Three fruit packhouses are waiting for an automatic tray stacker from us, and I want the first one running at a customer within four months. It stands behind their tray former, takes the empty corrugated trays one at a time, makes stacks of seven and leaves them where a packer can pick them up. Today that ties up one person all shift. Plan on 30 machines a year, at no more than $18,000 each to build.

The former drops trays flat from an outlet 800 mm above the floor, and the surface that catches them can't be higher than 420 mm. Trays are 400 to 600 mm long, 300 to 440 wide and 162 high, about 0.45 kg each, with corner locks that stand 3 mm proud on the upper half of each side. We need 26 trays a minute on the 600 mm tray. One person should change sizes in ten minutes without tools. Allow 10 kg for a stack being built and 20 kg for finished ones. There must be room for two finished stacks, 900 to 1,200 mm off the floor, with space below for a trolley 600 mm high. The bay is 5.1 by 1.6 m with a beam at 2.5 m, and their forklift takes 500 kg. The halls are full of card dust, and no painted surface may rub on the trays.

Sites have three-phase 230 V, 60 Hz, and air at 0.55 MPa. The former wants a "ready" and a "fault" contact from us. The emergency stop has to cut the motors and the air whatever the controller is doing. Our maker is a frame and sheet-metal shop with two fitters and a lathe that takes nothing over half a metre. There's no money for moulds or dies.

The designer's answer:

### What 26 trays a minute leaves

26 trays a minute is 2.3 s a tray, and the time to clear each stack comes out of that. If clearing costs 2 s net per seven trays, each tray has 2.0 s. The loads are small: 10 kg in the station and 20 kg on the shelf. Speed, tray range and the low catch height shape the machine more than strength does.

### Building the stack from below

Placing each tray on top means carrying the seventh from belts at about 750 mm to over six trays on a 1,060 mm shelf, at 2,032 mm. That is 1.28 m each way, or 3.5 s at 740 mm/s. It also puts a gripper close to the 2.5 m beam.

I lift each tray into the bottom of the stack instead. The lift then travels about 365 mm every time. Sprung flaps catch the stack, and the lift goes back for the next tray. The price is that it raises the whole stack each time.

### From a low catch to a high shelf

A roller table catches the tray at 350 to 370 mm. Lifting from there would make the stroke about 745 mm: 2.0 s up and down at full speed, plus 0.5 s to feed, which is too slow. So two 9.5 mm polyurethane belts climb at 12° to 749 mm. A tray needs a friction coefficient of only tan 12° = 0.21 to hold. A steeper climb would save length that the bay does not need saved.

The infeed motor gives 0.98 N·m. Through a 10:1 worm at 80% and a 16:19 chain that is 9.3 N·m, or 122 N at the 76.2 mm pulleys, at 1.17 m/s. Two trays pull back with about 2 N; the rest covers drag.

The guides bear on the tray's body below its corner locks, 2 mm clear a side, so the locks enter the station without catching.

### One motor for two lift sides

A lug under each long side carries the tray. Two motors would need electronic matching and could cock the tray after a power cut. One 370 W motor turns a hexagon cross shaft, and a hub slides along it on each side, so timing survives a width change.

Force is 2.0 N·m × 10 × 0.8 / 0.0406 m = 390 N. The stack and about 3 kg of carriages weigh 130 N, which leaves 260 N to accelerate. The 5 N·m motor brake holds 5 × 10 / 0.0406 = 1,230 N before losses. Each carriage runs on a 20 mm profile rail. The lugs keep 25 mm from the slot's ends and from the flaps, the finger gap of ISO 13854.

### Holding, releasing and pushing

Powered retainers would add four actuators, with valves and switches, all of it against the $18,000. Four stainless flaps need none: the tray swings them up to 50°, and weight and a spring shut them. Their ledge is 4 mm above the shelf, so the stack steps down, not up.

Two corner gates guide the stack's front and swing 18° to clear it by about 9 mm. A leaf of about 2 kg at 0.11 m, brought to 90°/s in 0.05 s, needs under 1 N·m; the air actuator gives 8.

A 25 mm cylinder pushes with 491 mm² × 0.55 MPa = 270 N. Sliding 20 kg at a friction of 0.5 takes 98 N. Two 20 mm rods guide the pusher, and a floating joint keeps side load off the cylinder. The pusher is 290 mm wide, to pass between the sides at their narrowest, 300 mm.

### Changing tray size

Four right-and-left-hand Acme screws, linked by chain, move both sides together from one handwheel. The gap runs from 300 to 450 mm in about 18 turns, and the threads lock themselves. Separate screws would be cheaper but could rack the sides. Square bars in acetal bushes carry the weight, so the screws only move it.

Each gate has its own length wheel: 200 mm in 47 turns. Linking those straight across the machine would put a shaft in the way of the stack or the pusher. The tray stop, guides and funnel slide by hand and clamp with levers.

### A frame with no legs under the shelf

Legs at the shelf's end would block the trolley, so two arms of 50.8 mm square tube, 3.2 mm wall, reach out from the main frame. With all 200 N on one arm, 844 mm past the leg, stress is 169 N·m / 8,600 mm³, about 20 MPa. Tubes that hold no threaded inserts and carry little have a 2.4 mm wall, to save mass.

### Thirty a year from a frame shop

No tool pays at this volume. Frames are sawn and welded S235, powder coated. Side plates, lift carriages and gate sleds are 10 mm 6061 aluminium, laser cut, then drilled and tapped. What touches trays is bare stainless, bare aluminium or belt, apart from a few screw heads. Flaps, gates and shelf rails are laser-cut 304, folded where needed. Pulleys and slide bushes are turned from acetal.

The Acme screws are too long for the lathe, so they are bought cut to length with their journals and flats. Motors, gearboxes, sealed bearings, linear guides, cylinder, actuators, enclosure and controls are catalogue items, which also suits the four-month date.

### Power, air and the stop circuit

Two inverters, a small controller and a safety relay sit in a 610 mm cabinet on the near side. Two relays give the former its contacts. The safety relay opens both contactors and the inverters' safe-torque-off inputs, and drops the supply to the lift brake and the air dump valve, without the controller. Cables to the moving sides hang in loops for the width travel; tubes to the gates have loops for the length travel.

### Putting it together and getting back in

Each lift side is built on the bench. Both go on to the screws and bars, and the side frames close round them. Head shaft, chains, motors, infeed, pusher and cabinet follow. The far panel is split at 653 mm, so its upper part comes off with the motors in place. Slots take up the lift, infeed and width chains.

### Check against the brief

- **Rate:** to be tested. Seven trays at 2.0 s plus 2.0 s of clearing is 16 s, or 26 a minute, with almost no margin.
- **Trays:** widths of 300 to 440 mm met. The settings cover lengths of 400 to 600 mm, but the short ones are to be tested. A 400 mm tray rests on only 25 mm of each front flap. On its way out its middle must cross the 233 mm gap between the rear and front flaps, so for about 33 mm of travel the stack leans back on the pusher. The lugs could carry it across if they stayed up level with the flaps; that sequence must be worked out before release.
- **Catch height:** met, 370 mm at most. The funnel tops out near 710 mm, below the outlet.
- **Shelf:** met. It stands at 1,060 mm and is 1,220 mm long, enough for two stacks.
- **Trolley:** met, with 700 mm clear. The tray stop's bar sets that height and stands out past the legs, where a knee can find it. A bar with a full grip at the 400 mm setting would reach out further, so this one ends just past its limit screw, in a soft rubber cap. It still sticks out 240 mm, and leaves only 26 mm to grip at the 400 mm setting. Both points stay open: the stop needs a telescopic bar or a shield round its end, and a proper handle.
- **Bay:** met before the guards, about 4.6 by 1.4 m with the cabinet door shut. That leaves 0.2 m of the width for the guards, and whether they fit is still to be worked out. The rising stack peaks at 2.25 m.
- **Loads:** to be tested. The sums above cover the lift's force, the pusher and the arms at 10 and 20 kg; the rest is to be proved on the first machine. The pusher's rods may sag up to about 6 mm at full stroke, and the room left between its lower lip and the slide bar there has yet to be calculated.
- **Mass:** to be weighed. The estimate is 415 kg with cables but before the guards, which leaves them 85 of the 500.
- **Size change:** to be tested. No tools are needed, but there are about 112 turns at most, and the far length wheel is awkward behind a stack.
- **Dust and paint:** no painted face touches a tray; bearing life in dust is to be tested.
- **Supply and former contacts:** met. Both motors run from 230 V inverters, the pusher needs 98 N of the 270 N that 0.55 MPa gives, and two relays serve the former.
- **Emergency stop:** met by the circuit; to be proved on each machine.
- **Guarding:** missed. The station has no fence or interlocked door, so each site needs a guarding assessment. Before release the machine itself must get fixed guards round the station, a door whose interlock trips the safety relay, and a way to keep hands out of the openings where trays come in and stacks leave. Still to be worked out are how far the guards must stand off the moving parts in a bay 1.6 m wide, how the wheels and levers are reached, and what shuts or watches the openings while trays pass. The model has none of these.
- **Four months:** to be tested. Nothing waits for tooling, and the longest turned piece is 72 mm, well within the lathe. But the guards must still be designed and made in that time.
- **Cost:** not costed. One lift motor, unpowered flaps, air for gates and pusher, and no tooling serve it. The machine must still be priced against the $18,000 with its guards and their door included.
- **Thirty a year:** not shown. Two fitters would have to finish a machine every 12 calendar days, or about 8 working days, and their hours are still to be estimated.

design.py (build123d, millimetres) builds the pieces and their assembly, and ends with product, the parts list, where each made piece names the folder of its shop programs. Its other words: bodies: what moves as one, the first standing still; joins: how the copies of a body hold; joints: a tree, each at 0 in the pose drawn; stops: copies that meet at the end of a range; loops: pins that close a linkage; couples: gears, screws, belts and cables; springs: their two ends; cables: drawn only; order: each copy with the way it comes from, and how far; show: about six seconds of the product at work; carries: the load of its use; yearly: how many are made in a year; spec: the ratings, loads, sizes and flows of such a product; drives: what moves each axis; tools: tool points with their payload. Part 1 of 6:

FILE: design.py
"""Tray stacker: round-belt infeed, chain lift, sprung retainers, air-worked gates and pusher, two-stack shelf."""

from functools import cache
from math import acos, atan2, cos, degrees, hypot, pi, radians, sin, tan

from build123d import *


# Trays travel along +x. The origin lies on the floor amid the four main legs.
# A size that ends in _D is a distance from the centre plane, on either side.
NEAR, FAR = SIDES = (-1, 1)
UP, DOWN, FORE, AFT, TO_NEAR, TO_FAR = (0, 0, 1), (0, 0, -1), (1, 0, 0), (-1, 0, 0), (0, -1, 0), (0, 1, 0)

# Metric screws
PITCH = {4: 0.7, 5: 0.8, 6: 1, 8: 1.25, 10: 1.5, 16: 1.5, 18: 1, 20: 2.5, 22: 1.5}
CLEAR = {4: 4.5, 5: 5.5, 6: 6.6, 8: 9, 10: 11}
CAP_HEAD = {4: 7, 5: 8.5, 6: 10, 8: 13, 10: 16}
BUTTON_HEAD = {4: (7.6, 2.2), 5: (9.5, 2.75), 6: (10.5, 3.3), 8: (14, 4.4)}
KEY = {4: 3, 5: 4, 6: 5, 8: 6, 10: 8}
SUNK_HEAD = 2.24  # ISO 10642 head, in diameters
SHORT_SET, SET_SCREW, PULLEY_SET, LONG_SET, LEAD_IN = 6, 8, 10, 12, 1
RIVET_NUTS, RIVET_SHANK, RIVET_HEAD = {4: (6, 11), 6: (9, 13), 8: (11, 15)}, 6, 1  # hole and length as set; the thread begins behind the shank
STAND_OFF_STUD = 8
LOCK_WASHERS = {5: (5.3, 9, 0.6), 6: (6.4, 10, 0.7), 8: (8.4, 13, 0.8)}  # ribbed on both faces: bore, outside and thickness

# Parallel keys as width, height, length and depth of seat: ASME B17.1 on the inch shafts, DIN 6885 on the gate pins
SPROCKET_KEY, PULLEY_KEY, GATE_KEY, KEY_PLAY = (6.35, 4.76, 19, 2.8), (6.35, 4.76, 32, 2.8), (4, 4, 16, 2.5), 0.15

# Tray
TRAY_L, TRAY_W, TRAY_H, TRAY_WALL = 600, 380, 162, 4
TRAYS = 7
STACK_X = 695
STATION_X, WAITING_X = 40, -200  # a tray on the retainers and the next on the belts

# Side frames
TUBE, TUBE_WALL, TUBE_R = 50.8, 3.2, 5
LIGHT_WALL = 2.4  # of the tubes that take no rivet nuts and little load
HALF = TUBE / 2
LEG_X, FRAME_D = 381, 438
INNER_D, OUTER_D = FRAME_D - HALF, FRAME_D + HALF
PLATE, CAP_T, VENT = 10, 3, 4.5
BRACKET_D = INNER_D - PLATE
PAD, PAD_T, STUD_L, FOOT_Z, FOOT_PLATE_T, JAM_NUT, LEG_NUT = 100, 8, 140, 80, 6, 10, 18
LEG_Z = FOOT_Z + FOOT_PLATE_T
LOWER_Z = 343
MID_Z = 668
ARM_TOP, ARM_END = 1200, 1366
ARM_Z, SILL_Z = ARM_TOP - HALF, ARM_TOP + HALF
ARM_START = -LEG_X - HALF + CAP_T
SILL_END, HEAD_RAIL_Z = 413, 1917 - HALF
REAR_POST_X, FRONT_POST_X = -648, 156
PANEL_T, PANEL_HALF = 1.2, 404
PANEL_D = OUTER_D + PANEL_T
PANEL_SCREWS = [(x, z) for x in (-LEG_X, LEG_X) for z in (LOWER_Z, ARM_Z)]
CABLE_HOLE, NEAR_CABLE_WAY, FAR_CABLE_WAY = 44, (250, 555), (-290, 410)
PANEL_SEAM_Z = MID_Z - 15  # above it the far panel comes off with the motors in place
END_PLATE_T, END_PLATE_L, END_HOLE = 8, 150, 58
FRONT_CROSS_Z = 481
REAR_CROSS_Z = 345

# Flange bearings: bore, bolt centres, boss, height
SMALL_BEARING, LARGE_BEARING, FLANGE_T = (19.05, 71.4, 56, 28), (25.4, 76.2, 62, 31), 11

# Round belts
SHAFT, SHAFT_HALF = 25.4, 401
HEAD, TAIL = (338, 668), (-2140, 268)
PULLEY_R, PULLEY_W, PULLEY_HUB, PULLEY_HUB_L, GROOVE_R = 76.2, 24, 50, 18, 5
PULLEY_BORE, PULLEY_CHAMFER = SHAFT + 0.05, 1
PULLEY_KEY_Z, INSERT, INSERT_L = 10, 7, 8  # the set screw sits in a brass insert over the key
BELT, BELT_D = 9.5, 100
BELT_Z = HEAD[1] + PULLEY_R
BELT_TOP = BELT_Z + BELT / 2
SLOPE = 12
IDLER_R, IDLER_W = 30, 25
KNEE_X = TAIL[0] + (cos(radians(SLOPE)) * (BELT_Z - IDLER_R - TAIL[1]) - PULLEY_R + IDLER_R) / sin(radians(SLOPE))
KNEE, SNUB = (KNEE_X, BELT_Z - IDLER_R), (KNEE_X, HEAD[1] - PULLEY_R - IDLER_R)

# Incline: x along the belts from the tail pulleys, z = 0 on the belts' centre line
INCLINE = Pos(TAIL[0], 0, TAIL[1]) * Rot(0, -SLOPE, 0) * Pos(0, 0, PULLEY_R)
STRIP_W, STRIP_H, GROOVE_DEPTH, STRIP_SEAT, WASHER_T = 25, 20, 4, 7, 1.6
STRIP_UNDER = GROOVE_DEPTH - BELT / 2 - STRIP_H
BELT_RAIL_H, BELT_RAIL_WALL, BELT_RAIL_R, BELT_RAIL_X = 50, 3, 1, (95, 1860)
RAIL_UNDER = STRIP_UNDER - BELT_RAIL_H
BAR = 25.4
CROSS_BAR_X, CROSS_BAR_HALF = (130, 730, 1330), 457
STRIP_END_X, BED_BOLT_X, PLUG = 1790, (1740, 1835), (140, 18, 43)
BED_D = BELT_D - STRIP_W / 2
LEVEL_STRIP_X, LEVEL_SCREW_X, LEVEL_SCREW_UP = (-225, 255), (-185, 15, 215), 7
HOLD_EYE = (-398, 668)  # it halts the next tray short of the station
# The guides bear on the tray's body, 2 a side, and so keep its corner locks inside the lift sides.
GUIDE_D, GUIDE_T, GUIDE_X, GUIDE_Z = 189, 3, (120, 1850), (12, 80)
GUIDE_LIP, HORN_H, HORN_LEGS = 40, 62, (25, 90)
GUIDE_ROD, GUIDE_ROD_L, GUIDE_ROD_X = 18, 300, (215, 1345)
ROD_FLAT = 1.5
CLAMP_POST_T, CLAMP_BASE, CLAMP_HOLE, CLAMP_TOP, LOW_CLAMP, TALL_CLAMP = 20, 10, 25, 20, 45, 100
LEVER_STUD = 20

# Roller table: x along the table tubes from their mitre, z = 0 on their axis
TABLE_SLOPE, MITRE_X, TABLE_L = 2, -2160, 650
TUBE_AXIS = (INCLINE * Pos(0, 0, RAIL_UNDER + HALF)).position
MITRE_Z = TUBE_AXIS.Z + (MITRE_X - TUBE_AXIS.X) * tan(radians(SLOPE))
TABLE = Pos(MITRE_X, 0, MITRE_Z) * Rot(0, -TABLE_SLOPE, 0)
INCLINE_END = -LEG_X - HALF - END_PLATE_T
INCLINE_END_Z = round(MITRE_Z + (INCLINE_END - MITRE_X) * tan(radians(SLOPE)))
INCLINE_START = (MITRE_X - TUBE_AXIS.X) / cos(radians(SLOPE))
TABLE_LEG_X, TIE = (-2785, -2188), (-2722, 224)
ROLLER, ROLLER_HALF, ROLLER_PITCH, ROLLER_Z, AXLE = 48.3, 407, 63.5, 55, 11
ROLLER_X = [-125 - ROLLER_PITCH * k for k in range(10)]
BAND, BAND_R, BAND_Y = 5, 21, (-266, -296)
TABLE_RAIL_T, TABLE_SCREW_X, TABLE_SCREW_Z = 3, (-590, -350, -110), 5
END_BAR = (-752, 45)
FUNNEL_D, FUNNEL_T, FUNNEL_RAIL_T, FUNNEL_FLARE, FUNNEL_R = 196, 3, 5, 12, 40
BACKSTOP_Y, BACKSTOP_Z, BACKSTOP_LEGS, BACKSTOP_CORNERS = (-210, 188), 150, (80, 200), (60, 6)
BACKSTOP_RAIL_Z, BACKSTOP_FOOT_Y, BACKSTOP_HOLES, BACKSTOP_BOLTS = (105, 182), 70, (90, 130, 170), [(y, 166) for y in (-190, -30, 170)]
SIDE_FUNNEL_X, SIDE_FUNNEL_W, SIDE_FUNNEL_Z, SIDE_FUNNEL_LEGS, FUNNEL_ROD = -422, 600, 163, (72, 190), 150
FUNNEL_RAIL_Z, FUNNEL_BOLTS = (88, 206), [(x, 190) for x in (-283, 0, 283)]

# Tray stop: it and the gates go back 200 for a tray of 400
STOP_X, STOP_T, STOP_W, STOP_TOP, STOP_BAR_END, STOP_TRAVEL = STATION_X + TRAY_L / 2, 15, 40, 954, 640, 200
STOP_Z, SLEEVE, SLEEVE_WALL, SLEEVE_L, EYE_Z = 720, 32, 3, 65, 812
STOP_BAR_R = 3  # the sleeve's bore has corners of this radius too
STOP_CAP_WALL, STOP_CAP_X = 3, (-9, 6)  # from the bar's end; the cap stays clear of the limit screw
STOP_POST_TOP = STOP_Z - SLEEVE / 2 - CAP_T

# Width adjustment: four 3/4-6 Acme screws, linked by ANSI 35 chain; slots in the idlers' plates take up the chains
ACME, LEAD, ACME_FLAT = 19.05, 25.4 / 6, 2.3
SHELF_SCREW, EXIT_SCREW, TOP_SCREW = (1288, 975), (475, 975), (-330, 1817)
LOW_SCREW = (-330, 450)
WIDTH_RANGE = (-43, 32)  # a side: a gap of 300 to 450
JOURNAL, BUSH, BUSH_FLANGE = 12, 16, 3
SCREW_PLAY = 0.8  # at each shoulder of a rear screw, more than the lengths of screw and bar scatter
NUT_BODY, NUT_FLANGE, NUT_L, NUT_HOLE = 32, 60, 20, 24
SLIDE_BAR, SLIDER_T, TAB_T, TAB_HOLES, TAB_Z = (-38, 50), 20, 4, (-5, 22), 73
REAR_BAR = (-180, 445)  # a steel bar that carries the rear of both lift sides, so that the screws only move them
SLIDE_SEAT, SLIDE_PRESS, SLIDE_BORE = 42, 0.1, BAR + 0.3  # acetal bushes on all three bars
CHAIN_35, CHAIN_40 = (9.525, 9, 10), (12.7, 12, 16)  # pitch, height, width
SMALL_TEETH, HEAD_TEETH, LIFT_TEETH = 16, 19, 20
LONG_CHAIN_D, TALL_CHAIN_D = BRACKET_D - 34, BRACKET_D - 9
RACE_W, SPROCKET_HUB_L = 18, 16
IDLER_X, IDLER_Z, IDLER_BAR_Z = 1172, (1124, 1050), 1010
CHAIN_SNUB = (440, 915)  # it lays the long chain 92 degrees round the exit screw's sprocket
TENSIONER, TENSIONER_HOLES, TENSIONER_SLOT, TAKE_UP = (-275, 1512), (-16, 16), 40, 10
WHEEL, WHEEL_RIM, WHEEL_HUB_L, SHELF_WHEEL_D = 175, 22, 40, 475
COLLAR_WALL, COLLAR_W = 8, 12

# Lift sides
WALL_D, SIDE_D, SHELF_D = 193, 203, 195
BEVEL, BEVEL_ANGLE, BEVEL_Z = 5.5, 30, (740, 990)  # on the edges that a tray's corner locks run toward
SHELF_Z, SHELF_T, SHELF_X, SHELF_FLOOR, SHELF_WALL, SHELF_LIP, SHELF_NOTCH = 1060, 2, (430, 1650), 55, 92, 32, (100, 80)
SHELF_RAMP = (26, 8, -20, 25)  # a tongue's width, root, angle and length
NUT_BRACKET_SCREWS = [(-238, TOP_SCREW[1] + z) for z in (-17, 17)]
LIFT, LIFT_STROKE, LIFT_CHAIN_D, HEXAGON = (-85, 515), 508, 255, 15.875
HEXAGON_BORE = 16.1  # the 5/8 inch bar as drawn goes into bought 16 D10 bores, and hubs broached to the same size slide on it
LIFT_DROP = 50  # down to the buffer; the lift parks 10 lower than it stands here, well under the trays that come in
LIFT_RANGE = (-LIFT_DROP, LIFT_STROKE - LIFT_DROP)
LIFT_IDLER = (LIFT[0], LIFT[1] + 57 * CHAIN_40[0])
TAKE_UP_T, TAKE_UP_HOLES = 12, (-95, -60)
HUB_D, HUB_L, HUB_HEXAGON_L, CROSS_SHAFT_END = 205, 72, 48, -281
COUPLING, COUPLING_L, COUPLING_D, COUPLING_BORE_L, COUPLING_CROSSES = 32, 104, 400, 16, 36  # DIN 808; it ties the cross shaft endwise to the gearbox
RAIL_X, RAIL_Z, RAIL_L, RAIL_H, RAIL_HOLES = -15, 590, 600, 17.5, range(30, 600, 60)  # profile rail 20
RUNNER_L, RUNNER_H = RAIL_L - LIFT_STROKE, 30
RUNNER_Z = RAIL_Z + LIFT_DROP + RUNNER_L / 2
RUNNER_HOLES = [(x, z) for x in (-16, 16) for z in (-25, 25)]
CARRIAGE_D = SIDE_D + RUNNER_H
LUG_X, LUG_TOP, LUG_T, LUG_NECK, LUG_REACH, LUG_HOLES = 40, 747, 20, 54, 30, (-17, 17)
LUG_ENDS, FINGER_GAP = (-93, 90), 25  # past the middles of the shortest and the longest tray, and ISO 13854's gap from the flaps and the slot's ends
CLAMP_H, CLAMP_SCREWS, CHAIN_PLAY = 24, (-15, 15), 1  # the chain floats sideways on its pins by the play, either way
BLOCK_H, BLOCK_L, BLOCK_W, BLOCK_HOLES, BUFFER_T = 27, 50, 20, (-17, 17), 12
LIFT_STOP_Z, BUFFER_Z = ((RAIL_Z - beyond, RAIL_Z + RAIL_L + beyond) for beyond in (BUFFER_T + BLOCK_W / 2, BUFFER_T / 2))
# The carriage covers the home sensor from 5 above its place here down to the buffer, and the top sensor from a lift of 351 up to the buffer.
LIFT_SENSORS, SENSOR_GAP, SENSOR_SLOTS, SENSOR_FOOT = [(-55, 645), (-55, 1098)], 2, (-20, -38), 8
GUARD_T, GUARD_X, GUARD_Z, GUARD_POST, GUARD_SCREWS = 1.5, (-142, 74), (460, 1296), 80, [(LIFT[0], 640), (LIFT[0], 1080), (45, 1282)]
SPARE_HOLES = [(61, 1394), (61, 1542), (356, 815)]
SIDE_JUNCTION, FRAME_JUNCTION, JUNCTION_HOLES = (355, 1160), (-40, MID_Z), [(-16, -16), (16, 16)]

# Retainers
RETAINER_X, RETAINER_D, RETAINER_PIN = (-198, 195), 220, 10
LEDGE_Z, OVER_TRAVEL = SHELF_Z + 4, 40  # the stack steps down on to the shelf; an open flap's tip stands 35 over the ledge
FLAP_L, FLAP_T, FLAP_R, FLAP_REACH, FLAP_NOTCH, RETAINER_SWING = 160, 3, 4, 50, (12, 14), 50
FLAP_FACE = RETAINER_PIN / 2 + FLAP_T
RETAINER_Z = LEDGE_Z - FLAP_FACE
WINDOW_Z = (LEDGE_Z - FLAP_T, LEDGE_Z + 38)
RETAINER_BLOCK_X = FLAP_L / 2 + 1 + BLOCK_W / 2
SPRING_X, SPRING_WIRE, SPRING_COIL, SPRING_LEG = (FLAP_L - FLAP_NOTCH[0]) / 2, 1, 13, 22

# Length adjustment and gates; the far side is the near side's mirror image
ADJUST_D, LENGTH_SCREW_Z, LENGTH_ROD_Z, LENGTH_TRAVEL, ROD = 285, 1428, 1602, 200, 20
ROD_SEAT = ROD + 0.03
POST_T, POST_W, REAR_SUPPORT_X, FRONT_SUPPORT_X = 20, 60, -240, 310
REAR_SUPPORT_Z, FRONT_SUPPORT_Z, SUPPORT_FOOT_TOP = (1372, 1650), (1110, 1770), 1270
REAR_SUPPORT_SCREWS, FRONT_SUPPORT_SCREWS = (1395, 1515, 1635), (1130, 1190, 1250)
LENGTH_WHEEL_X = 565
BUSHING_X, BUSHING_L, BUSHING_RISE, BUSHING_HOLES = (160, 235), 50, 21, [(x, z) for x in (-20, 20) for z in (-20, 20)]
LENGTH_NUT_X, LENGTH_NUT_HOLES = 179, [(-15, -14), (15, 14)]
SLED_D, SLED_X, SLED_Z = ADJUST_D - BUSHING_RISE - PLATE, (130, 265), (1300, 1762)
GATE_X, GATE_D, GATE_PIN, GATE_SWING = 225, 217, 12, 18
GATE_T, GATE_R, GATE_Z, GATE_CORNER, GATE_STRIP, GATE_RETURN, GATE_ARM = 3, 4, (1325, 2015), 346, 54, 51, 90
GATE_FLARE = (40, 15, -30, 36)  # a tongue's width, root, angle and length
PIVOT_Z, PIVOT_T, PIVOT_HOLES = (1315, 1747), 20, (-13, 13)
DECK_SCREW_X, ACTUATOR_SCREW_X, ACTUATOR_SCREW_D, HOOD_SCREW_X = (140, 258), (182, 238), 274, (125, 205)
ACTUATOR, ACTUATOR_D, ACTUATOR_RISE, ACTUATOR_X = 80, 245, 46, (95, 270)
ACTUATOR_Z = SLED_Z[1] + PLATE + ACTUATOR_RISE
HOOD_T, HOOD_L, HOOD_LEGS = 1.5, 145, (110, 50)
ACTUATOR_PORT_X, ACTUATOR_PLUG_X = (135, 195), 165
DECK_OUTER_D = 287
GATE_VALVE_Z, VALVE_HOLES = 1700, (-25, 25)

# Pusher
PUSHER_GAP = 3  # at home its face is the stack's rear guide
PUSH_Z, PUSH_X, PUSH_STROKE = 1477, STATION_X - TRAY_L / 2 - PUSHER_GAP, 700
PUSHER_T, PUSHER_W, PUSHER_DEPTH, PUSHER_Z = 5, 290, 172, (1110, 1610)
PUSHER_FLARE = (180, 30, 30, 35)  # a tongue's width, root, angle and length
PUSH_ROD_Z, PUSH_ROD_L, PUSH_BEARING_HOLE = (-110, 110), 1150, 43
TIE_BAR_T, TIE_BAR_H, TIE_BAR_HALF, MOUNT_BAR_Z, TOP_BAR_Z = 20, 40, 455, (1290, 1690), 1665
MOUNT_X, MOUNT_HALF, MOUNT_HOLE_Y = REAR_POST_X + HALF, 125, (-90, 90)
COVER_T, COVER_H, COVER_END, COVER_LAP, COVER_HOLES = 1.5, 400, -1458, 5, (-145, 0, 145)
BORE, PISTON_L, PISTON_ROD, CYLINDER_CAP, ROD_THREAD_L, ROD_PITCH = 25, 20, 10, 30, 22, 1.25  # ISO 6432, its rod ending in a male M10 x 1.25
JOINT_T, JOINT_L, JOINT_DEPTH, JOINT_HOLES = 12, 30, 15, (-18, 18)  # the floating joint on that rod
CYLINDER_L = PUSH_STROKE + PISTON_L + 2 * CYLINDER_CAP

# Gear motors on the far frame
INFEED_DRIVE, FRAME_EARTH = (106, 515), (-125, 395)
DRIVE_PLATE_T, DRIVE_PLATE_X = 6, (-150, 240)
DRIVE_SLOPE, DRIVE_CENTRES = degrees(atan2(HEAD[1] - INFEED_DRIVE[1], HEAD[0] - INFEED_DRIVE[0])), hypot(HEAD[0] - INFEED_DRIVE[0], HEAD[1] - INFEED_DRIVE[1])
CHAIN_GUARD_HALF, CHAIN_GUARD_POST, CHAIN_GUARD_SCREWS = 44, 30, (75, 135)
DRIVE_HOLES = [(x, z) for x in (-31, 31) for z in (-31, 31)]
WORM_CENTRES, WORM_Z, WORM_SLEEVE_L = 50, 88, 146

# Control cabinet
CABINET, CABINET_X, CABINET_Z, CABINET_DEPTH, CABINET_WALL, DOOR_T = 610, -4, 923, 213, 1.5, 20
DOOR_FACE = CABINET_DEPTH + 2 + DOOR_T
CABINET_SCREWS = [(CABINET_X + x, z) for x in (-265, 265) for z in (MID_Z, ARM_Z)]
HINGE = (-CABINET / 2 - 4, CABINET_DEPTH + 1)
LATCHES = [(265, z) for z in (-184, 184)]
CONTROLS = {"Ready lamp": (-82, 111), "Start button": (-12, 111), "Stop button": (58, 111), "Reset button": (-47, 36), "Emergency stop": (30, 36),
            "Counter": (-12, -81), "Blanking plug": (-12, 180), "Isolator": (185, 205)}
CONTROL_HOLE, LEGEND_UP, WARNING = 22.5, 32, (185, 110)
GLANDS = [(x, 45) for x in range(78, 290, 32)]
EARTH_STUDS, EARTH_STUD_L, LUG_RING_T, EARTH_LUG_L = ((-20, -272), (-170, -220)), 12, 1.5, 22  # enclosure and door
BACKPLATE, BACKPLATE_T, BOSS_H, BACKPLATE_HOLES = 480, 2, 12, [(x, z) for x in (-225, 225) for z in (-225, 225)]
DIN_Z, DIN_L, DIN_HOLES = (180, 0, -170), 420, (-200, 200)  # 35 mm top-hat rail
# The ducts end short of the inverters, which have 67 of free air above and 75 below.
DUCT_X, DUCT_Z, DUCT_L, DUCT_HOLES = 105, (88, -98), 230, (-100, 100)
# width, height, depth, rail, places along it
DEVICES = {"Breaker": (54, 85, 70, 0, [-160]), "Contactor": (45, 80, 85, 0, [-100, -50]), "Power supply": (50, 100, 105, 0, [15]), "Brake relay": (14, 80, 65, 0, [60]),
           "Relay": (14, 80, 65, 0, [75, 90]), "Fuse": (8, 60, 70, 0, [105]), "Brake fuse": (8, 60, 70, 0, [120]), "Inverter": (72, 140, 130, 1, [-150, -65]),
           "Controller": (150, 100, 75, 1, [65]), "Safety relay": (45, 100, 115, 1, [170]), "Terminal strip": (260, 50, 45, 2, [75])}
MAINS_PLUG, MAINS_PLUG_L, CORD_HANG = (282, -490, 330), 48, 130
AIR_Z, AIR_HOLES = 580, (-12, 12)
AIR_UNITS, AIR_WAY, AIR_HOLE = {"Lock-out valve": -330, "Filter regulator": -282}, (-190, AIR_Z), 14
MANIFOLD_X, MANIFOLD_T, MANIFOLD_HOLES = -40, 16, [(0, 0), (0, 28)]  # inside the near panel
MANIFOLD_VALVES = {"Dump valve": -65, "Pusher valve": 45}


def pitch_radius(chain, teeth):
    return chain[0] / 2 / sin(pi / teeth)


SMALL_R, HEAD_R, LIFT_R = pitch_radius(CHAIN_35, SMALL_TEETH), pitch_radius(CHAIN_35, HEAD_TEETH), pitch_radius(CHAIN_40, LIFT_TEETH)
STRAND_X = LIFT[0] + LIFT_R


# ---------------------------------------------------------------- features

def block(x, y, z, mode=Mode.ADD):
    """A box between two values on each axis."""
    with Locations(tuple(sum(ends) / 2 for ends in (x, y, z))):
        Box(*(abs(b - a) for a, b in (x, y, z)), mode=mode)


def rounds(d, length, points, along, mode=Mode.ADD):
    """Cylinders that start at the points."""
    with Locations(*(Plane(p, z_dir=along) for p in points)):
        Cylinder(d / 2, length, align=(Align.CENTER, Align.CENTER, Align.MIN), mode=mode)


def disc(d, z0, z1, mode=Mode.ADD):
    rounds(d, z1 - z0, [(0, 0, z0)], UP, mode)


def pin(part, d, x):
    """Round bar along x, with a lead-in at each end."""
    rounds(d, x[1] - x[0], [(x[0], 0, 0)], FORE)
    chamfer(part.edges().filter_by(GeomType.CIRCLE), LEAD_IN)


def drill(d, depth, points, along):
    rounds(d, depth, points, along, Mode.SUBTRACT)


def through(d, t, points):
    """Holes through a plate of thickness t that lies about z = 0."""
    drill(d, t, [(x, y, -t / 2) for x, y in points], UP)


def tap(d, depth, points, along):
    """Blind threads, with the tap drill's run-out and point."""
    core, end = d - PITCH[d], depth + 3 * PITCH[d]
    drill(d, depth, points, along)
    drill(core, end, points, along)
    with Locations(*(Plane(Vector(p) + Vector(along) * end, z_dir=along) for p in points)):
        Cone(core / 2, 0, 0.3 * core, align=(Align.CENTER, Align.CENTER, Align.MIN), mode=Mode.SUBTRACT)


def countersink(d, depth, points, along):
    with Locations(*(Plane(p, z_dir=-Vector(along)) for p in points)):
        CounterSinkHole(CLEAR[d] / 2, SUNK_HEAD * d / 2, depth, 90)


def slab(outline, t, r=0, plane=Plane.XY, mode=Mode.ADD):
    """A plate of thickness t about the plane, its corners rounded by r."""
    with BuildSketch(plane) as sketch:
        Polygon(*outline, align=None)
        if r:
            fillet(sketch.vertices(), r)
    extrude(sketch.sketch, t / 2, both=True, mode=mode)


def span(x, y):
    return [(x[0], y[0]), (x[1], y[0]), (x[1], y[1]), (x[0], y[1])]


def about(middle, size):
    return middle - size / 2, middle + size / 2


def hexagon(flats, z0, z1, centres=((0, 0),), mode=Mode.ADD, turn=30):
    """Hexagon prisms with a flat toward +x, or with no turn a corner."""
    with BuildSketch(Plane.XY.offset(z0)) as sketch:
        with Locations(*centres):
            RegularPolygon(flats / 2, 6, major_radius=False, rotation=turn)
    extrude(sketch.sketch, z1 - z0, mode=mode)


def box_tube(length, start=0, end=0, w=TUBE, h=TUBE, wall=TUBE_WALL, r=TUBE_R):
    """Tube along x from 0, with its ends mitred in the xy plane."""
    with BuildSketch(Plane.YZ.offset(-w)) as section:
        RectangleRounded(w, h, r)
        if r > wall:
            RectangleRounded(w - 2 * wall, h - 2 * wall, r - wall, mode=Mode.SUBTRACT)
        else:
            Rectangle(w - 2 * wall, h - 2 * wall, mode=Mode.SUBTRACT)
    extrude(section.sketch, length + 2 * w)
    split(bisect_by=Plane((0, 0, 0), z_dir=(1, -tan(radians(start)), 0)), keep=Keep.TOP)
    split(bisect_by=Plane((length, 0, 0), z_dir=(1, -tan(radians(end)), 0)), keep=Keep.BOTTOM)


def wall_spots(places, face):
    """Points on one wall of a frame tube; a place is x, or x and the offset across that wall."""
    out, side = Vector(face), Vector(face).cross(Vector(FORE))
    return [Vector(x, 0, 0) + out * HALF + side * offset for x, offset in (p if isinstance(p, tuple) else (p, 0) for p in places)]


def wall_holes(d, places, face):
    drill(d, 2 * TUBE_WALL, wall_spots(places, face), -Vector(face))


def rivet_holes(d, points, face):
    """Holes for flush rivet nuts."""
    radius = RIVET_NUTS[d][0] / 2
    with Locations(*(Plane(p, z_dir=face) for p in points)):
        CounterSinkHole(radius, radius + RIVET_HEAD, 2 * TUBE_WALL, 90)


def slots(d, travel, t, points, turn=0):
    """Slots along x, or turned, through a plate that lies about z = 0."""
    with BuildSketch() as sketch:
        with Locations(*points):
            SlotCenterToCenter(travel, d, rotation=turn)
    extrude(sketch.sketch, t, both=True, mode=Mode.SUBTRACT)


def folded(line, t, r, x, frame=Plane.XY):
    """Sheet along x. Its outer face follows the line of (y, z) corners; the metal lies to the left of it, and bends have the inner radius r."""
    points = [Vector(p) for p in line]
    ways = [(b - a).normalized() for a, b in zip(points, points[1:])]
    lefts = [Vector(-w.Y, w.X) for w in ways]
    inner = [p + (a + b) * (t / (1 + a.dot(b))) for p, a, b in zip(points, lefts[:1] + lefts, lefts + lefts[-1:])]
    with BuildSketch(Plane(frame.origin + frame.x_dir * x[0], frame.y_dir, frame.x_dir)) as section:
        Polygon(*((p.X, p.Y) for p in points + inner[::-1]), align=None)
        for k in range(1, len(points) - 1):
            turns_left = ways[k - 1].cross(ways[k]).Z > 0
            for corner, radius in ((inner[k], r + t * (not turns_left)), (points[k], r + t * turns_left)):
                fillet(section.vertices().sort_by_distance(corner)[0], radius)
    extrude(section.sketch, x[1] - x[0], dir=frame.x_dir)


def sheet_edge(middle, onward, into):
    """A plane on a folded sheet's outer face: its y leaves the edge, and its z points into the metal."""
    return Plane(middle, Vector(onward).cross(Vector(into)), into)


def tongue(edge, size, t, r):
    """A lead-in that goes on from a sheet's edge and is bent away from what runs against it."""
    width, root, angle, length = size
    folded([(0, 0), (root, 0), toward((root, 0), length, angle)], t, r, about(0, width), edge)


def bevel(start, end, face):
    """A V along an edge of a plate that lies about z = 0, cut in its upper (1) or lower (-1) face."""
    tips, half = [Vector(*p, face * (PLATE / 2 - BEVEL)) for p in (start, end)], BEVEL / tan(radians(BEVEL_ANGLE))
    way, out = (tips[1] - tips[0]).normalized(), Vector(0, 0, face)
    with BuildSketch(Plane(tips[0], out.cross(way), way)) as section:
        Polygon((0, 0), (half, BEVEL), (-half, BEVEL), align=None)
    extrude(section.sketch, (tips[1] - tips[0]).length, dir=way, mode=Mode.SUBTRACT)
    with Locations(*(Plane(tip, way, out) for tip in tips)):
        Cone(0, half, BEVEL, align=(Align.CENTER, Align.CENTER, Align.MIN), mode=Mode.SUBTRACT)


def key_top(shaft, key):
    """How far from the axis a key's back lies."""
    return shaft / 2 - key[3] + key[1]


def keyseat(shaft, key, middle, along=FORE, out=UP):
    """A closed seat for a round-ended key, in a shaft through the origin."""
    with BuildSketch(Plane(Vector(along) * middle + Vector(out) * (shaft / 2 - key[3]), along, out)) as seat:
        SlotOverall(key[2], key[0])
    extrude(seat.sketch, key[1], mode=Mode.SUBTRACT)


def keyway(shaft, key, z):
    """Through a hub, toward +x."""
    block((0, key_top(shaft, key) + KEY_PLAY), about(0, key[0]), z, Mode.SUBTRACT)


def toward(point, length, angle):
    return point[0] + length * cos(radians(angle)), point[1] + length * sin(radians(angle))


def loop_round(wheels, offset=0):
    """The line of a belt round wheels (x, y, r), listed clockwise; r is negative for a wheel outside the loop."""
    pairs = list(zip(wheels, wheels[1:] + wheels[:1]))
    leaves = [degrees(atan2(b[1] - a[1], b[0] - a[0]) + acos((a[2] - b[2]) / hypot(b[0] - a[0], b[1] - a[1]))) for a, b in pairs]
    edges = []
    for (a, b), angle, onward in zip(pairs, leaves, leaves[1:] + leaves[:1]):
        wrap = -((angle - onward) % 360) if b[2] > 0 else (onward - angle) % 360
        edges.append(Edge.make_line(toward(a, a[2] + offset, angle), toward(b, b[2] + offset, angle)))
        edges.append(Edge.make_three_point_arc(*(toward(b, b[2] + offset, angle + wrap * f) for f in (0, 0.5, 1))))
    return Wire(edges)


def flat(place):
    """The x and z of a place."""
    return place.position.X, place.position.Z


# ---------------------------------------------------------------- side frames
# A frame tube lies along its own x. Its +z wall faces outward, unless both sides take it the same way round.

OUTSIDE, INSIDE, EDGE, OTHER_EDGE = UP, DOWN, TO_FAR, TO_NEAR


def end_holes(z):
    """Where an end plate at that height is screwed to a leg."""
    return [z - LEG_Z + e for e in (-END_HOLE, END_HOLE)]


def table_holes(face):
    return [(TABLE_L + x, face[2] * TABLE_SCREW_Z) for x in TABLE_SCREW_X]


FUNNEL_ROD_X = [SIDE_FUNNEL_X + x for x in (-FUNNEL_ROD, FUNNEL_ROD)]

# Rivet nuts: size, places and wall. Both sides' tubes are alike, so that cabinet and chains can go on either.
TUBE_NUTS = {
    "Front leg": [(8, [LOWER_Z - LEG_Z], OUTSIDE), (8, end_holes(FRONT_CROSS_Z) + [CHAIN_SNUB[1] - LEG_Z + z for z in TENSIONER_HOLES], INSIDE)],
    "Rear leg": [(8, [LOWER_Z - LEG_Z], OUTSIDE), (8, end_holes(REAR_CROSS_Z), INSIDE), (8, end_holes(INCLINE_END_Z), EDGE), (8, end_holes(INCLINE_END_Z), OTHER_EDGE)],
    "Mid rail": [(8, [x + LEG_X - HALF for x, z in CABINET_SCREWS if z == MID_Z], OUTSIDE), (4, [(FRAME_JUNCTION[0] + LEG_X - HALF + x, z) for x, z in JUNCTION_HOLES], INSIDE)],
    "Arm": [(8, [x - ARM_START for x, z in PANEL_SCREWS + CABINET_SCREWS if z == ARM_Z], OUTSIDE), (8, [IDLER_X - ARM_START + x for x in TENSIONER_HOLES], INSIDE)],
    "Rear post": [(8, [z - SILL_Z for z in MOUNT_BAR_Z], OTHER_EDGE)],
    "Mid post": [(8, [TOP_BAR_Z - SILL_Z - HALF], EDGE), (8, [TENSIONER[1] - SILL_Z - HALF + z for z in TENSIONER_HOLES], INSIDE)],
    "Incline tube": [(8, [x - INCLINE_START for x in CROSS_BAR_X], OTHER_EDGE), (6, [x - INCLINE_START + e for x in GUIDE_ROD_X for e in (-CLAMP_HOLE, CLAMP_HOLE)], EDGE)],
    "Near table tube": [(6, table_holes(DOWN), DOWN)],
    "Far table tube": [(6, table_holes(UP), UP), (6, [TABLE_L + x + e for x in FUNNEL_ROD_X for e in (-CLAMP_HOLE, CLAMP_HOLE)], EDGE)],
}


def nut_holes(tube):
    for d, places, face in TUBE_NUTS[tube]:
        rivet_holes(d, wall_spots(places, face), face)


def leg(name):
    box_tube(ARM_TOP - TUBE - LEG_Z)
    nut_holes(name)
    wall_holes(VENT, [80], INSIDE)


@cache
def make_front_leg():
    with BuildPart() as p:
        leg("Front leg")
    return p.part


@cache
def make_rear_leg():
    with BuildPart() as p:
        leg("Rear leg")
    return p.part


@cache
def make_lower_rail():
    with BuildPart() as p:
        box_tube(2 * LEG_X - TUBE, wall=LIGHT_WALL)
        wall_holes(VENT, [60], OTHER_EDGE)
    return p.part


@cache
def make_mid_rail():
    with BuildPart() as p:
        box_tube(2 * LEG_X - TUBE)
        nut_holes("Mid rail")
        wall_holes(VENT, [LEG_X + 100], INSIDE)
    return p.part


@cache
def make_arm():
    with BuildPart() as p:
        box_tube(ARM_END - ARM_START)
        nut_holes("Arm")
        wall_holes(VENT, [LEG_X], INSIDE)
    return p.part


@cache
def make_sill():
    with BuildPart() as p:
        box_tube(SILL_END - REAR_POST_X, start=45, wall=LIGHT_WALL)
        wall_holes(VENT, [120], OTHER_EDGE)
    return p.part


@cache
def make_head_rail():
    with BuildPart() as p:
        box_tube(FRONT_POST_X - REAR_POST_X, start=-45, end=45, wall=LIGHT_WALL)
        wall_holes(VENT, [120], INSIDE)
    return p.part


@cache
def make_rear_post():
    with BuildPart() as p:
        box_tube(HEAD_RAIL_Z - SILL_Z, start=-45, end=45)
        nut_holes("Rear post")
    return p.part


@cache
def make_mid_post():
    with BuildPart() as p:
        box_tube(HEAD_RAIL_Z - SILL_Z - TUBE)
        nut_holes("Mid post")
        wall_holes(VENT, [60], EDGE)
    return p.part


@cache
def make_front_post():
    with BuildPart() as p:
        box_tube(HEAD_RAIL_Z - SILL_Z - HALF, end=-45, wall=LIGHT_WALL)
        wall_holes(VENT, [60], EDGE)
    return p.part


@cache
def make_tube_cap():
    with BuildPart() as p:
        slab(span(about(0, TUBE), about(0, TUBE)), CAP_T, TUBE_R)
    return p.part


@cache
def make_foot_plate():
    with BuildPart() as p:
        slab(span(about(0, TUBE), about(0, TUBE)), FOOT_PLATE_T, TUBE_R)
        hexagon(30.4, -FOOT_PLATE_T, FOOT_PLATE_T, mode=Mode.SUBTRACT)
    return p.part


@cache
def make_foot_pad():
    with BuildPart() as p:
        slab(span(about(0, PAD), about(0, PAD)), PAD_T, 5)
        through(20, PAD_T, [(0, 0)])
    return p.part


def bolts(bearing, upright=False):
    """The two bolts of a flange bearing, from its centre."""
    return [(0, e) if upright else (e, 0) for e in about(0, bearing[1])]


@cache
def make_bearing_plate():
    with BuildPart() as p:
        slab(span(about(0, 110), about(0, 70)), PLATE, 5)
        through(8, PLATE, bolts(LARGE_BEARING))
    return p.part


def screw_seat():
    """The holes for a width screw, its flange bearing and the slide bar over it."""
    through(24, PLATE, [(0, 0)])
    through(8, PLATE, bolts(SMALL_BEARING))
    through(CLEAR[8], PLATE, [SLIDE_BAR])


@cache
def make_hanger():
    with BuildPart() as p:
        slab(span((-52, 58), (-30, ARM_TOP - 10 - SHELF_SCREW[1])), PLATE, 3)
        screw_seat()
    return p.part


@cache
def make_exit_bracket():
    root, ear = LEG_X - 15 - EXIT_SCREW[0], about(SLIDE_BAR[0], 32)
    with BuildPart() as p:
        slab([(root, -30), (60, -30), (60, 24), (ear[1], 24), (ear[1], 66), (ear[0], 66), (ear[0], 24), (root, 24)], PLATE, 4)
        screw_seat()
    return p.part


@cache
def make_bush_bracket():
    with BuildPart() as p:
        slab(span((-66, 44), about(0, 56)), PLATE, 4)
        through(BUSH, PLATE, [(0, 0)])
    return p.part


@cache
def make_bar_bracket():
    """It holds the low screw's bush and the end of the rear bar."""
    bar = (REAR_BAR[0] - LOW_SCREW[0], REAR_BAR[1] - LOW_SCREW[1])
    with BuildPart() as p:
        slab(span((-66, bar[0] + 18), about(-2, 48)), PLATE, 4)
        through(BUSH, PLATE, [(0, 0)])
        through(CLEAR[8], PLATE, [bar])
    return p.part


def drive_holes(t, m6):
    """The infeed motor slides in slots to take up its chain; m6 is the hole for the guard's posts and the earth screw."""
    through(40, t, [LIFT, INFEED_DRIVE])
    through(CLEAR[8], t, [(LIFT[0] + x, LIFT[1] + z) for x, z in DRIVE_HOLES])
    slots(CLEAR[8], TAKE_UP, t, [(INFEED_DRIVE[0] + x, INFEED_DRIVE[1] + z) for x, z in DRIVE_HOLES])
    through(m6, t, [FRAME_EARTH] + [toward(INFEED_DRIVE, along, DRIVE_SLOPE) for along in CHAIN_GUARD_SCREWS])


@cache
def make_drive_plate():
    with BuildPart() as p:
        slab(span(DRIVE_PLATE_X, (LOWER_Z + HALF, MID_Z - HALF)), DRIVE_PLATE_T, 3)
        for window in (span((-20, 40), (400, 610)), span((70, 210), (400, 450))):
            slab(window, DRIVE_PLATE_T, 15, mode=Mode.SUBTRACT)
        drive_holes(DRIVE_PLATE_T, 6)
    return p.part


PANEL_Z = (LOWER_Z - HALF, ARM_TOP)
SERVICE_SCREWS = [(x, z) for x, z in CABINET_SCREWS if z == MID_Z]


def panel(z, screws):
    slab(span((-PANEL_HALF, PANEL_HALF), z), PANEL_T, 3)
    through(CLEAR[8], PANEL_T, [screw for screw in screws if z[0] < screw[1] < z[1]])


@cache
def make_near_panel():
    with BuildPart() as p:
        panel(PANEL_Z, PANEL_SCREWS + CABINET_SCREWS)
        through(CABLE_HOLE, PANEL_T, [NEAR_CABLE_WAY])
        through(CLEAR[5], PANEL_T, [(x, AIR_Z + z) for x in AIR_UNITS.values() for z in AIR_HOLES])
        through(CLEAR[6], PANEL_T, [(MANIFOLD_X + x, AIR_Z + z) for x, z in MANIFOLD_HOLES])
        through(AIR_HOLE, PANEL_T, [AIR_WAY])
    return p.part


@cache
def make_far_panel():
    with BuildPart() as p:
        panel((PANEL_Z[0], PANEL_SEAM_Z - 1), PANEL_SCREWS)
        through(CABLE_HOLE, PANEL_T, [FAR_CABLE_WAY])
        drive_holes(PANEL_T, CLEAR[6])
    return p.part


@cache
def make_service_panel():
    """It lifts out behind the motors."""
    with BuildPart() as p:
        panel((PANEL_SEAM_Z, PANEL_Z[1]), PANEL_SCREWS + SERVICE_SCREWS)
    return p.part


@cache
def make_end_plate():
    with BuildPart() as p:
        slab(span(about(0, TUBE + 12), about(0, END_PLATE_L)), END_PLATE_T, 5)
        through(CLEAR[8], END_PLATE_T, [(0, -END_HOLE), (0, END_HOLE)])
    return p.part


@cache
def make_cross_member():
    with BuildPart() as p:
        box_tube(2 * (INNER_D - END_PLATE_T))
        wall_holes(2 * VENT, [30, 2 * (INNER_D - END_PLATE_T) - 30], OTHER_EDGE)
    return p.part


# ---------------------------------------------------------------- tray stop

@cache
def make_stop_post():
    with BuildPart() as p:
        box_tube(STOP_POST_TOP - FRONT_CROSS_Z - HALF)
        wall_holes(2 * VENT, [20, 160], EDGE)
    return p.part


@cache
def make_stop_sleeve():
    with BuildPart() as p:
        box_tube(SLEEVE_L, w=SLEEVE, h=SLEEVE, wall=SLEEVE_WALL, r=STOP_BAR_R + SLEEVE_WALL)
        drill(CLEAR[6], SLEEVE_WALL, [(SLEEVE_L / 2, SLEEVE / 2, 0)], TO_NEAR)
    return p.part


STOP_LIMIT = SLEEVE_L + STOP_TRAVEL + CAP_HEAD[6] / 2


@cache
def make_stop_bar():
    with BuildPart() as p:
        block((0, STOP_BAR_END - STOP_X - STOP_T), about(0, BAR), about(0, BAR))
        fillet(p.edges().filter_by(Axis.X), STOP_BAR_R)
        tap(6, 14, [(STOP_LIMIT, 0, -BAR / 2)], UP)
    return p.part


@cache
def make_stop_cap():
    """It is soft, for knees."""
    (rear, front), outside = STOP_CAP_X, about(0, BAR + 2 * STOP_CAP_WALL)
    with BuildPart() as p:
        slab(span(outside, outside), front - rear, STOP_BAR_R + STOP_CAP_WALL, Plane.YZ.offset((rear + front) / 2))
        slab(span(about(0, BAR), about(0, BAR)), -2 * rear, STOP_BAR_R, Plane.YZ.offset(rear), Mode.SUBTRACT)
    return p.part


@cache
def make_tray_stop():
    with BuildPart() as p:
        slab(span(about(0, STOP_W), (-BAR / 2 - 7, STOP_TOP - STOP_Z)), STOP_T, 4)
        through(18, STOP_T, [(0, EYE_Z - STOP_Z)])
    return p.part


# ---------------------------------------------------------------- infeed

@cache
def make_incline_tube():
    with BuildPart() as p:
        box_tube((INCLINE_END - MITRE_X) / cos(radians(SLOPE)), start=(SLOPE - TABLE_SLOPE) / 2, end=SLOPE)
        nut_holes("Incline tube")
        wall_holes(VENT, [1000], OTHER_EDGE)
    return p.part


def table_tube(name):
    box_tube(TABLE_L, end=(TABLE_SLOPE - SLOPE) / 2)
    nut_holes(name)


@cache
def make_near_table_tube():
    with BuildPart() as p:
        table_tube("Near table tube")
    return p.part


@cache
def make_far_table_tube():
    with BuildPart() as p:
        table_tube("Far table tube")
    return p.part


def table_leg(x):
    box_tube(MITRE_Z + (x - MITRE_X) * tan(radians(TABLE_SLOPE)) - HALF / cos(radians(TABLE_SLOPE)) - LEG_Z, end=-TABLE_SLOPE)
    wall_holes(VENT, [70], EDGE)


@cache
def make_end_leg():
    with BuildPart() as p:
        table_leg(TABLE_LEG_X[0])
    return p.part


@cache
def make_tail_leg():
    with BuildPart() as p:
        table_leg(TABLE_LEG_X[1])
    return p.part


@cache
def make_tie_tab():
    with BuildPart() as p:
        slab(span((-76, 22), about(0, 40)), PLATE, 4)
        through(CLEAR[8], PLATE, [(0, 0)])
    return p.part


def tap_both_ends(length):
    tap(8, 20, [(-length / 2, 0, 0)], FORE)
    tap(8, 20, [(length / 2, 0, 0)], AFT)


@cache
def make_tie_rod():
    with BuildPart() as p:
        rounds(SHAFT, 2 * BRACKET_D, [(-BRACKET_D, 0, 0)], FORE)
        tap_both_ends(2 * BRACKET_D)
    return p.part


@cache
def make_cross_bar():
    with BuildPart() as p:
        block((-CROSS_BAR_HALF, CROSS_BAR_HALF), about(0, BAR), about(0, BAR))
        through(CLEAR[8], BAR, [(-FRAME_D, 0), (FRAME_D, 0)])
        through(6, BAR, [(-BELT_D, 0), (BELT_D, 0)])
        tap(4, 10, [(0, BAR / 2, 0)], TO_NEAR)
    return p.part


@cache
def make_belt_rail():
    start = BELT_RAIL_X[0]
    with BuildPart() as p:
        box_tube(BELT_RAIL_X[1] - start, w=STRIP_W, h=BELT_RAIL_H, wall=BELT_RAIL_WALL, r=BELT_RAIL_R)
        through(CLEAR[6], BELT_RAIL_H, [(x - start, 0) for x in CROSS_BAR_X])
        drill(CLEAR[6], BELT_RAIL_WALL, [(STRIP_END_X - start, 0, BELT_RAIL_H / 2)], DOWN)
        drill(CLEAR[6], STRIP_W, [(x - start, -STRIP_W / 2, 0) for x in BED_BOLT_X], TO_FAR)
    return p.part


@cache
def make_rail_plug():
    """It fills the belt rail's upper end, where the bolts would crush the tube."""
    with BuildPart() as p:
        block(*(about(0, size) for size in PLUG))
        drill(CLEAR[6], PLUG[1], [(x - STRIP_END_X, -PLUG[1] / 2, (PLUG[2] - BELT_RAIL_H) / 2 + BELT_RAIL_WALL) for x in BED_BOLT_X], TO_FAR)
        tap(6, 18, [(0, 0, PLUG[2] / 2)], DOWN)
    return p.part


def strip(length):
    block((0, length), about(0, STRIP_W), (0, STRIP_H))
    drill(2 * GROOVE_R, length, [(0, 0, STRIP_H - GROOVE_DEPTH + GROOVE_R)], FORE)


STRIP_HOLES = [x - BELT_RAIL_X[0] for x in (*CROSS_BAR_X, STRIP_END_X)]
STRIP_COUNTERBORE, STRIP_TRAVEL = 13, 6  # one screw fixes the strip, and at the others it grows in slots
STRIP_FIXED, STRIP_SLOTS = STRIP_HOLES[1], STRIP_HOLES[:1] + STRIP_HOLES[2:]


@cache
def make_incline_strip():
    with BuildPart() as p:
        strip(BELT_RAIL_X[1] - BELT_RAIL_X[0])
        with Locations((STRIP_FIXED, 0, STRIP_H)):
            CounterBoreHole(CLEAR[6] / 2, STRIP_COUNTERBORE / 2, STRIP_H - STRIP_SEAT)
        for width, floor in ((CLEAR[6], 0), (STRIP_COUNTERBORE, STRIP_SEAT)):
            with BuildSketch(Plane.XY.offset(floor)):
                with Locations(*((x, 0) for x in STRIP_SLOTS)):
                    SlotCenterToCenter(STRIP_TRAVEL, width)
            extrude(amount=STRIP_H, mode=Mode.SUBTRACT)
    return p.part


@cache
def make_level_strip():
    with BuildPart() as p:
        strip(LEVEL_STRIP_X[1] - LEVEL_STRIP_X[0])
        drill(5, STRIP_W, [(x - LEVEL_STRIP_X[0], -STRIP_W / 2, LEVEL_SCREW_UP) for x in LEVEL_SCREW_X], TO_FAR)
    return p.part


BED_BOLTS = [flat(INCLINE * Pos(x, 0, RAIL_UNDER + BELT_RAIL_H / 2)) for x in BED_BOLT_X]
LEVEL_SCREWS = [(x, BELT_Z + STRIP_UNDER + LEVEL_SCREW_UP) for x in LEVEL_SCREW_X]
SHAFT_BUSH = 32


@cache
def make_bed_plate():
    with BuildPart() as p:
        slab([(-470, 628), (-340, 628), (-290, 540), (-236, 540), (-160, 665), (280, 665), (305, 638), (368, 638), (368, 698), (240, 741), (-263, 741), (-470, 680)], PLATE, 12)
        through(SHAFT_BUSH, PLATE, [HEAD])
        through(8, PLATE, [KNEE, SNUB])
        through(CLEAR[6], PLATE, BED_BOLTS)
        through(CLEAR[5], PLATE, LEVEL_SCREWS)
        through(4, PLATE, [HOLD_EYE])
    return p.part


def sprocket_hub_l(chain):
    return SPROCKET_HUB_L + chain[2] - CHAIN_35[2]


def sprocket_key_z(chain):
    return sprocket_hub_l(chain) / 2 - 1


# Keys, and their places across the machine
BELT_SEATS = [(PULLEY_KEY, s * (BELT_D + PULLEY_KEY_Z)) for s in SIDES]
HEAD_SEATS = BELT_SEATS + [(SPROCKET_KEY, LONG_CHAIN_D - sprocket_key_z(CHAIN_35))]
TAIL_SEATS = [(PULLEY_KEY, BAND_Y[0] - PULLEY_KEY_Z)] + BELT_SEATS


def keyed_shaft(seats):
    rounds(SHAFT, 2 * SHAFT_HALF, [(-SHAFT_HALF, 0, 0)], FORE)
    for key, middle in seats:
        keyseat(SHAFT, key, middle)


@cache
def make_conveyor_shaft():
    with BuildPart() as p:
        keyed_shaft(HEAD_SEATS)
    return p.part


@cache
def make_tail_shaft():
    with BuildPart() as p:
        keyed_shaft(TAIL_SEATS)
    return p.part


PULLEY_SET_Z = (PULLEY_W + PULLEY_HUB_L) / 2
GROOVE_CENTRE = PULLEY_R - BELT / 2 + GROOVE_R

@cache
def make_pulley():
    with BuildPart() as p:
        disc(2 * PULLEY_R, -PULLEY_W / 2, PULLEY_W / 2)
        disc(PULLEY_HUB, 0, PULLEY_W / 2 + PULLEY_HUB_L)
        disc(PULLEY_BORE, -PULLEY_W, PULLEY_W + PULLEY_HUB_L, Mode.SUBTRACT)
        chamfer(p.edges().filter_by(GeomType.CIRCLE).filter_by(lambda e: e.radius > PULLEY_HUB or abs(e.center().Z - PULLEY_W / 2) > 1), PULLEY_CHAMFER)
        Torus(GROOVE_CENTRE, GROOVE_R, mode=Mode.SUBTRACT)
        drill(INSERT, PULLEY_HUB / 2, [(0, 0, PULLEY_SET_Z)], FORE)
        keyway(SHAFT, PULLEY_KEY, (-PULLEY_W, PULLEY_W + PULLEY_HUB_L))
    return p.part


@cache
def make_table_rail():
    crest = ROLLER_Z + 13
    with BuildPart() as p:
        slab([(-790, 24), (-665, 24), (-640, -14), (-75, -14), (-75, crest), (-790, crest)], TABLE_RAIL_T, 5)
        through(36, TABLE_RAIL_T, [(x - ROLLER_PITCH / 2, crest - 4) for x in ROLLER_X[:-1]])
        hexagon(AXLE + 0.4, -TABLE_RAIL_T, TABLE_RAIL_T, [(x, ROLLER_Z) for x in ROLLER_X], Mode.SUBTRACT)
        through(CLEAR[6], TABLE_RAIL_T, [(x, TABLE_SCREW_Z) for x in TABLE_SCREW_X])
        through(CLEAR[8], TABLE_RAIL_T, [END_BAR])
    return p.part


@cache
def make_end_bar():
    length = 2 * (INNER_D - TABLE_RAIL_T)
    with BuildPart() as p:
        block(about(0, length), about(0, BAR), about(0, BAR))
        tap_both_ends(length)
        through(6, BAR, [(x, 0) for x in BACKSTOP_HOLES])
    return p.part


def funnel_line(legs):
    """An upright leg whose face toward the tray is y = 0, and a flared one over it."""
    return [(0, 0), (0, legs[0]), toward((0, legs[0]), legs[1], 90 + FUNNEL_FLARE)]


def funnel(part, x, legs, t, corners):
    folded(funnel_line(legs), t, 2 * t, x)
    for k, radius in enumerate(corners):
        tips = part.edges().filter_by(lambda e: abs(e.length - t) < 0.01 and abs(e.center().X - x[k]) < 0.01)
        fillet(tips.sort_by(Axis.Z)[-1], radius)


@cache
def make_backstop():
    with BuildPart() as p:
        funnel(p, [-y for y in BACKSTOP_Y[::-1]], BACKSTOP_LEGS, FUNNEL_T, BACKSTOP_CORNERS)
        drill(CLEAR[6], FUNNEL_T, [(-y, 0, z - BACKSTOP_Z) for y, z in BACKSTOP_BOLTS], TO_NEAR)
    return p.part


@cache
def make_backstop_rail():
    (near, far), (low, high), foot = BACKSTOP_Y, BACKSTOP_RAIL_Z, END_BAR[1] - BAR / 2
    with BuildPart() as p:
        slab([(near, low), (BACKSTOP_FOOT_Y, low), (BACKSTOP_FOOT_Y, foot), (far, foot), (far, high), (near, high)], FUNNEL_RAIL_T, 6)
        through(CLEAR[6], FUNNEL_RAIL_T, BACKSTOP_BOLTS + [(y, END_BAR[1]) for y in BACKSTOP_HOLES])
    return p.part


@cache
def make_side_funnel():
    with BuildPart() as p:
        funnel(p, about(0, SIDE_FUNNEL_W), SIDE_FUNNEL_LEGS, FUNNEL_T, (FUNNEL_R, FUNNEL_R))
        drill(CLEAR[6], FUNNEL_T, [(x, 0, z - SIDE_FUNNEL_Z) for x, z in FUNNEL_BOLTS], TO_NEAR)
    return p.part


@cache
def make_funnel_rail():
    with BuildPart() as p:
        slab(span(about(0, SIDE_FUNNEL_W), FUNNEL_RAIL_Z), FUNNEL_RAIL_T, 6)
        through(CLEAR[6], FUNNEL_RAIL_T, FUNNEL_BOLTS)
        countersink(6, FUNNEL_RAIL_T, [(x, HALF + TALL_CLAMP, FUNNEL_RAIL_T / 2) for x in (-FUNNEL_ROD, FUNNEL_ROD)], DOWN)
    return p.part


GUIDE_ROD_Z = RAIL_UNDER + TUBE + LOW_CLAMP
GUIDE_LINE = [(GUIDE_LIP, GUIDE_Z[1]), (0, GUIDE_Z[1]), (0, GUIDE_Z[0])]


@cache
def make_guide():
    with BuildPart() as p:
        folded(GUIDE_LINE, GUIDE_T, GUIDE_T, about(0, GUIDE_X[1] - GUIDE_X[0]))
    return p.part


@cache
def make_guide_horn():
    """It leads a tray that lies off centre in between the guides."""
    with BuildPart() as p:
        funnel(p, about(0, HORN_H), HORN_LEGS, GUIDE_T, (10, 10))
    return p.part


def rod_flat(start):
    """The clamp lever's stud bears on this length of a rod, and its ends are the stops."""
    return FRAME_D - start - WIDTH_RANGE[1] - 3, FRAME_D - start - WIDTH_RANGE[0] + 3


GUIDE_FLAT, FUNNEL_FLAT = rod_flat(GUIDE_D + GUIDE_T), rod_flat(FUNNEL_D + FUNNEL_T + FUNNEL_RAIL_T)
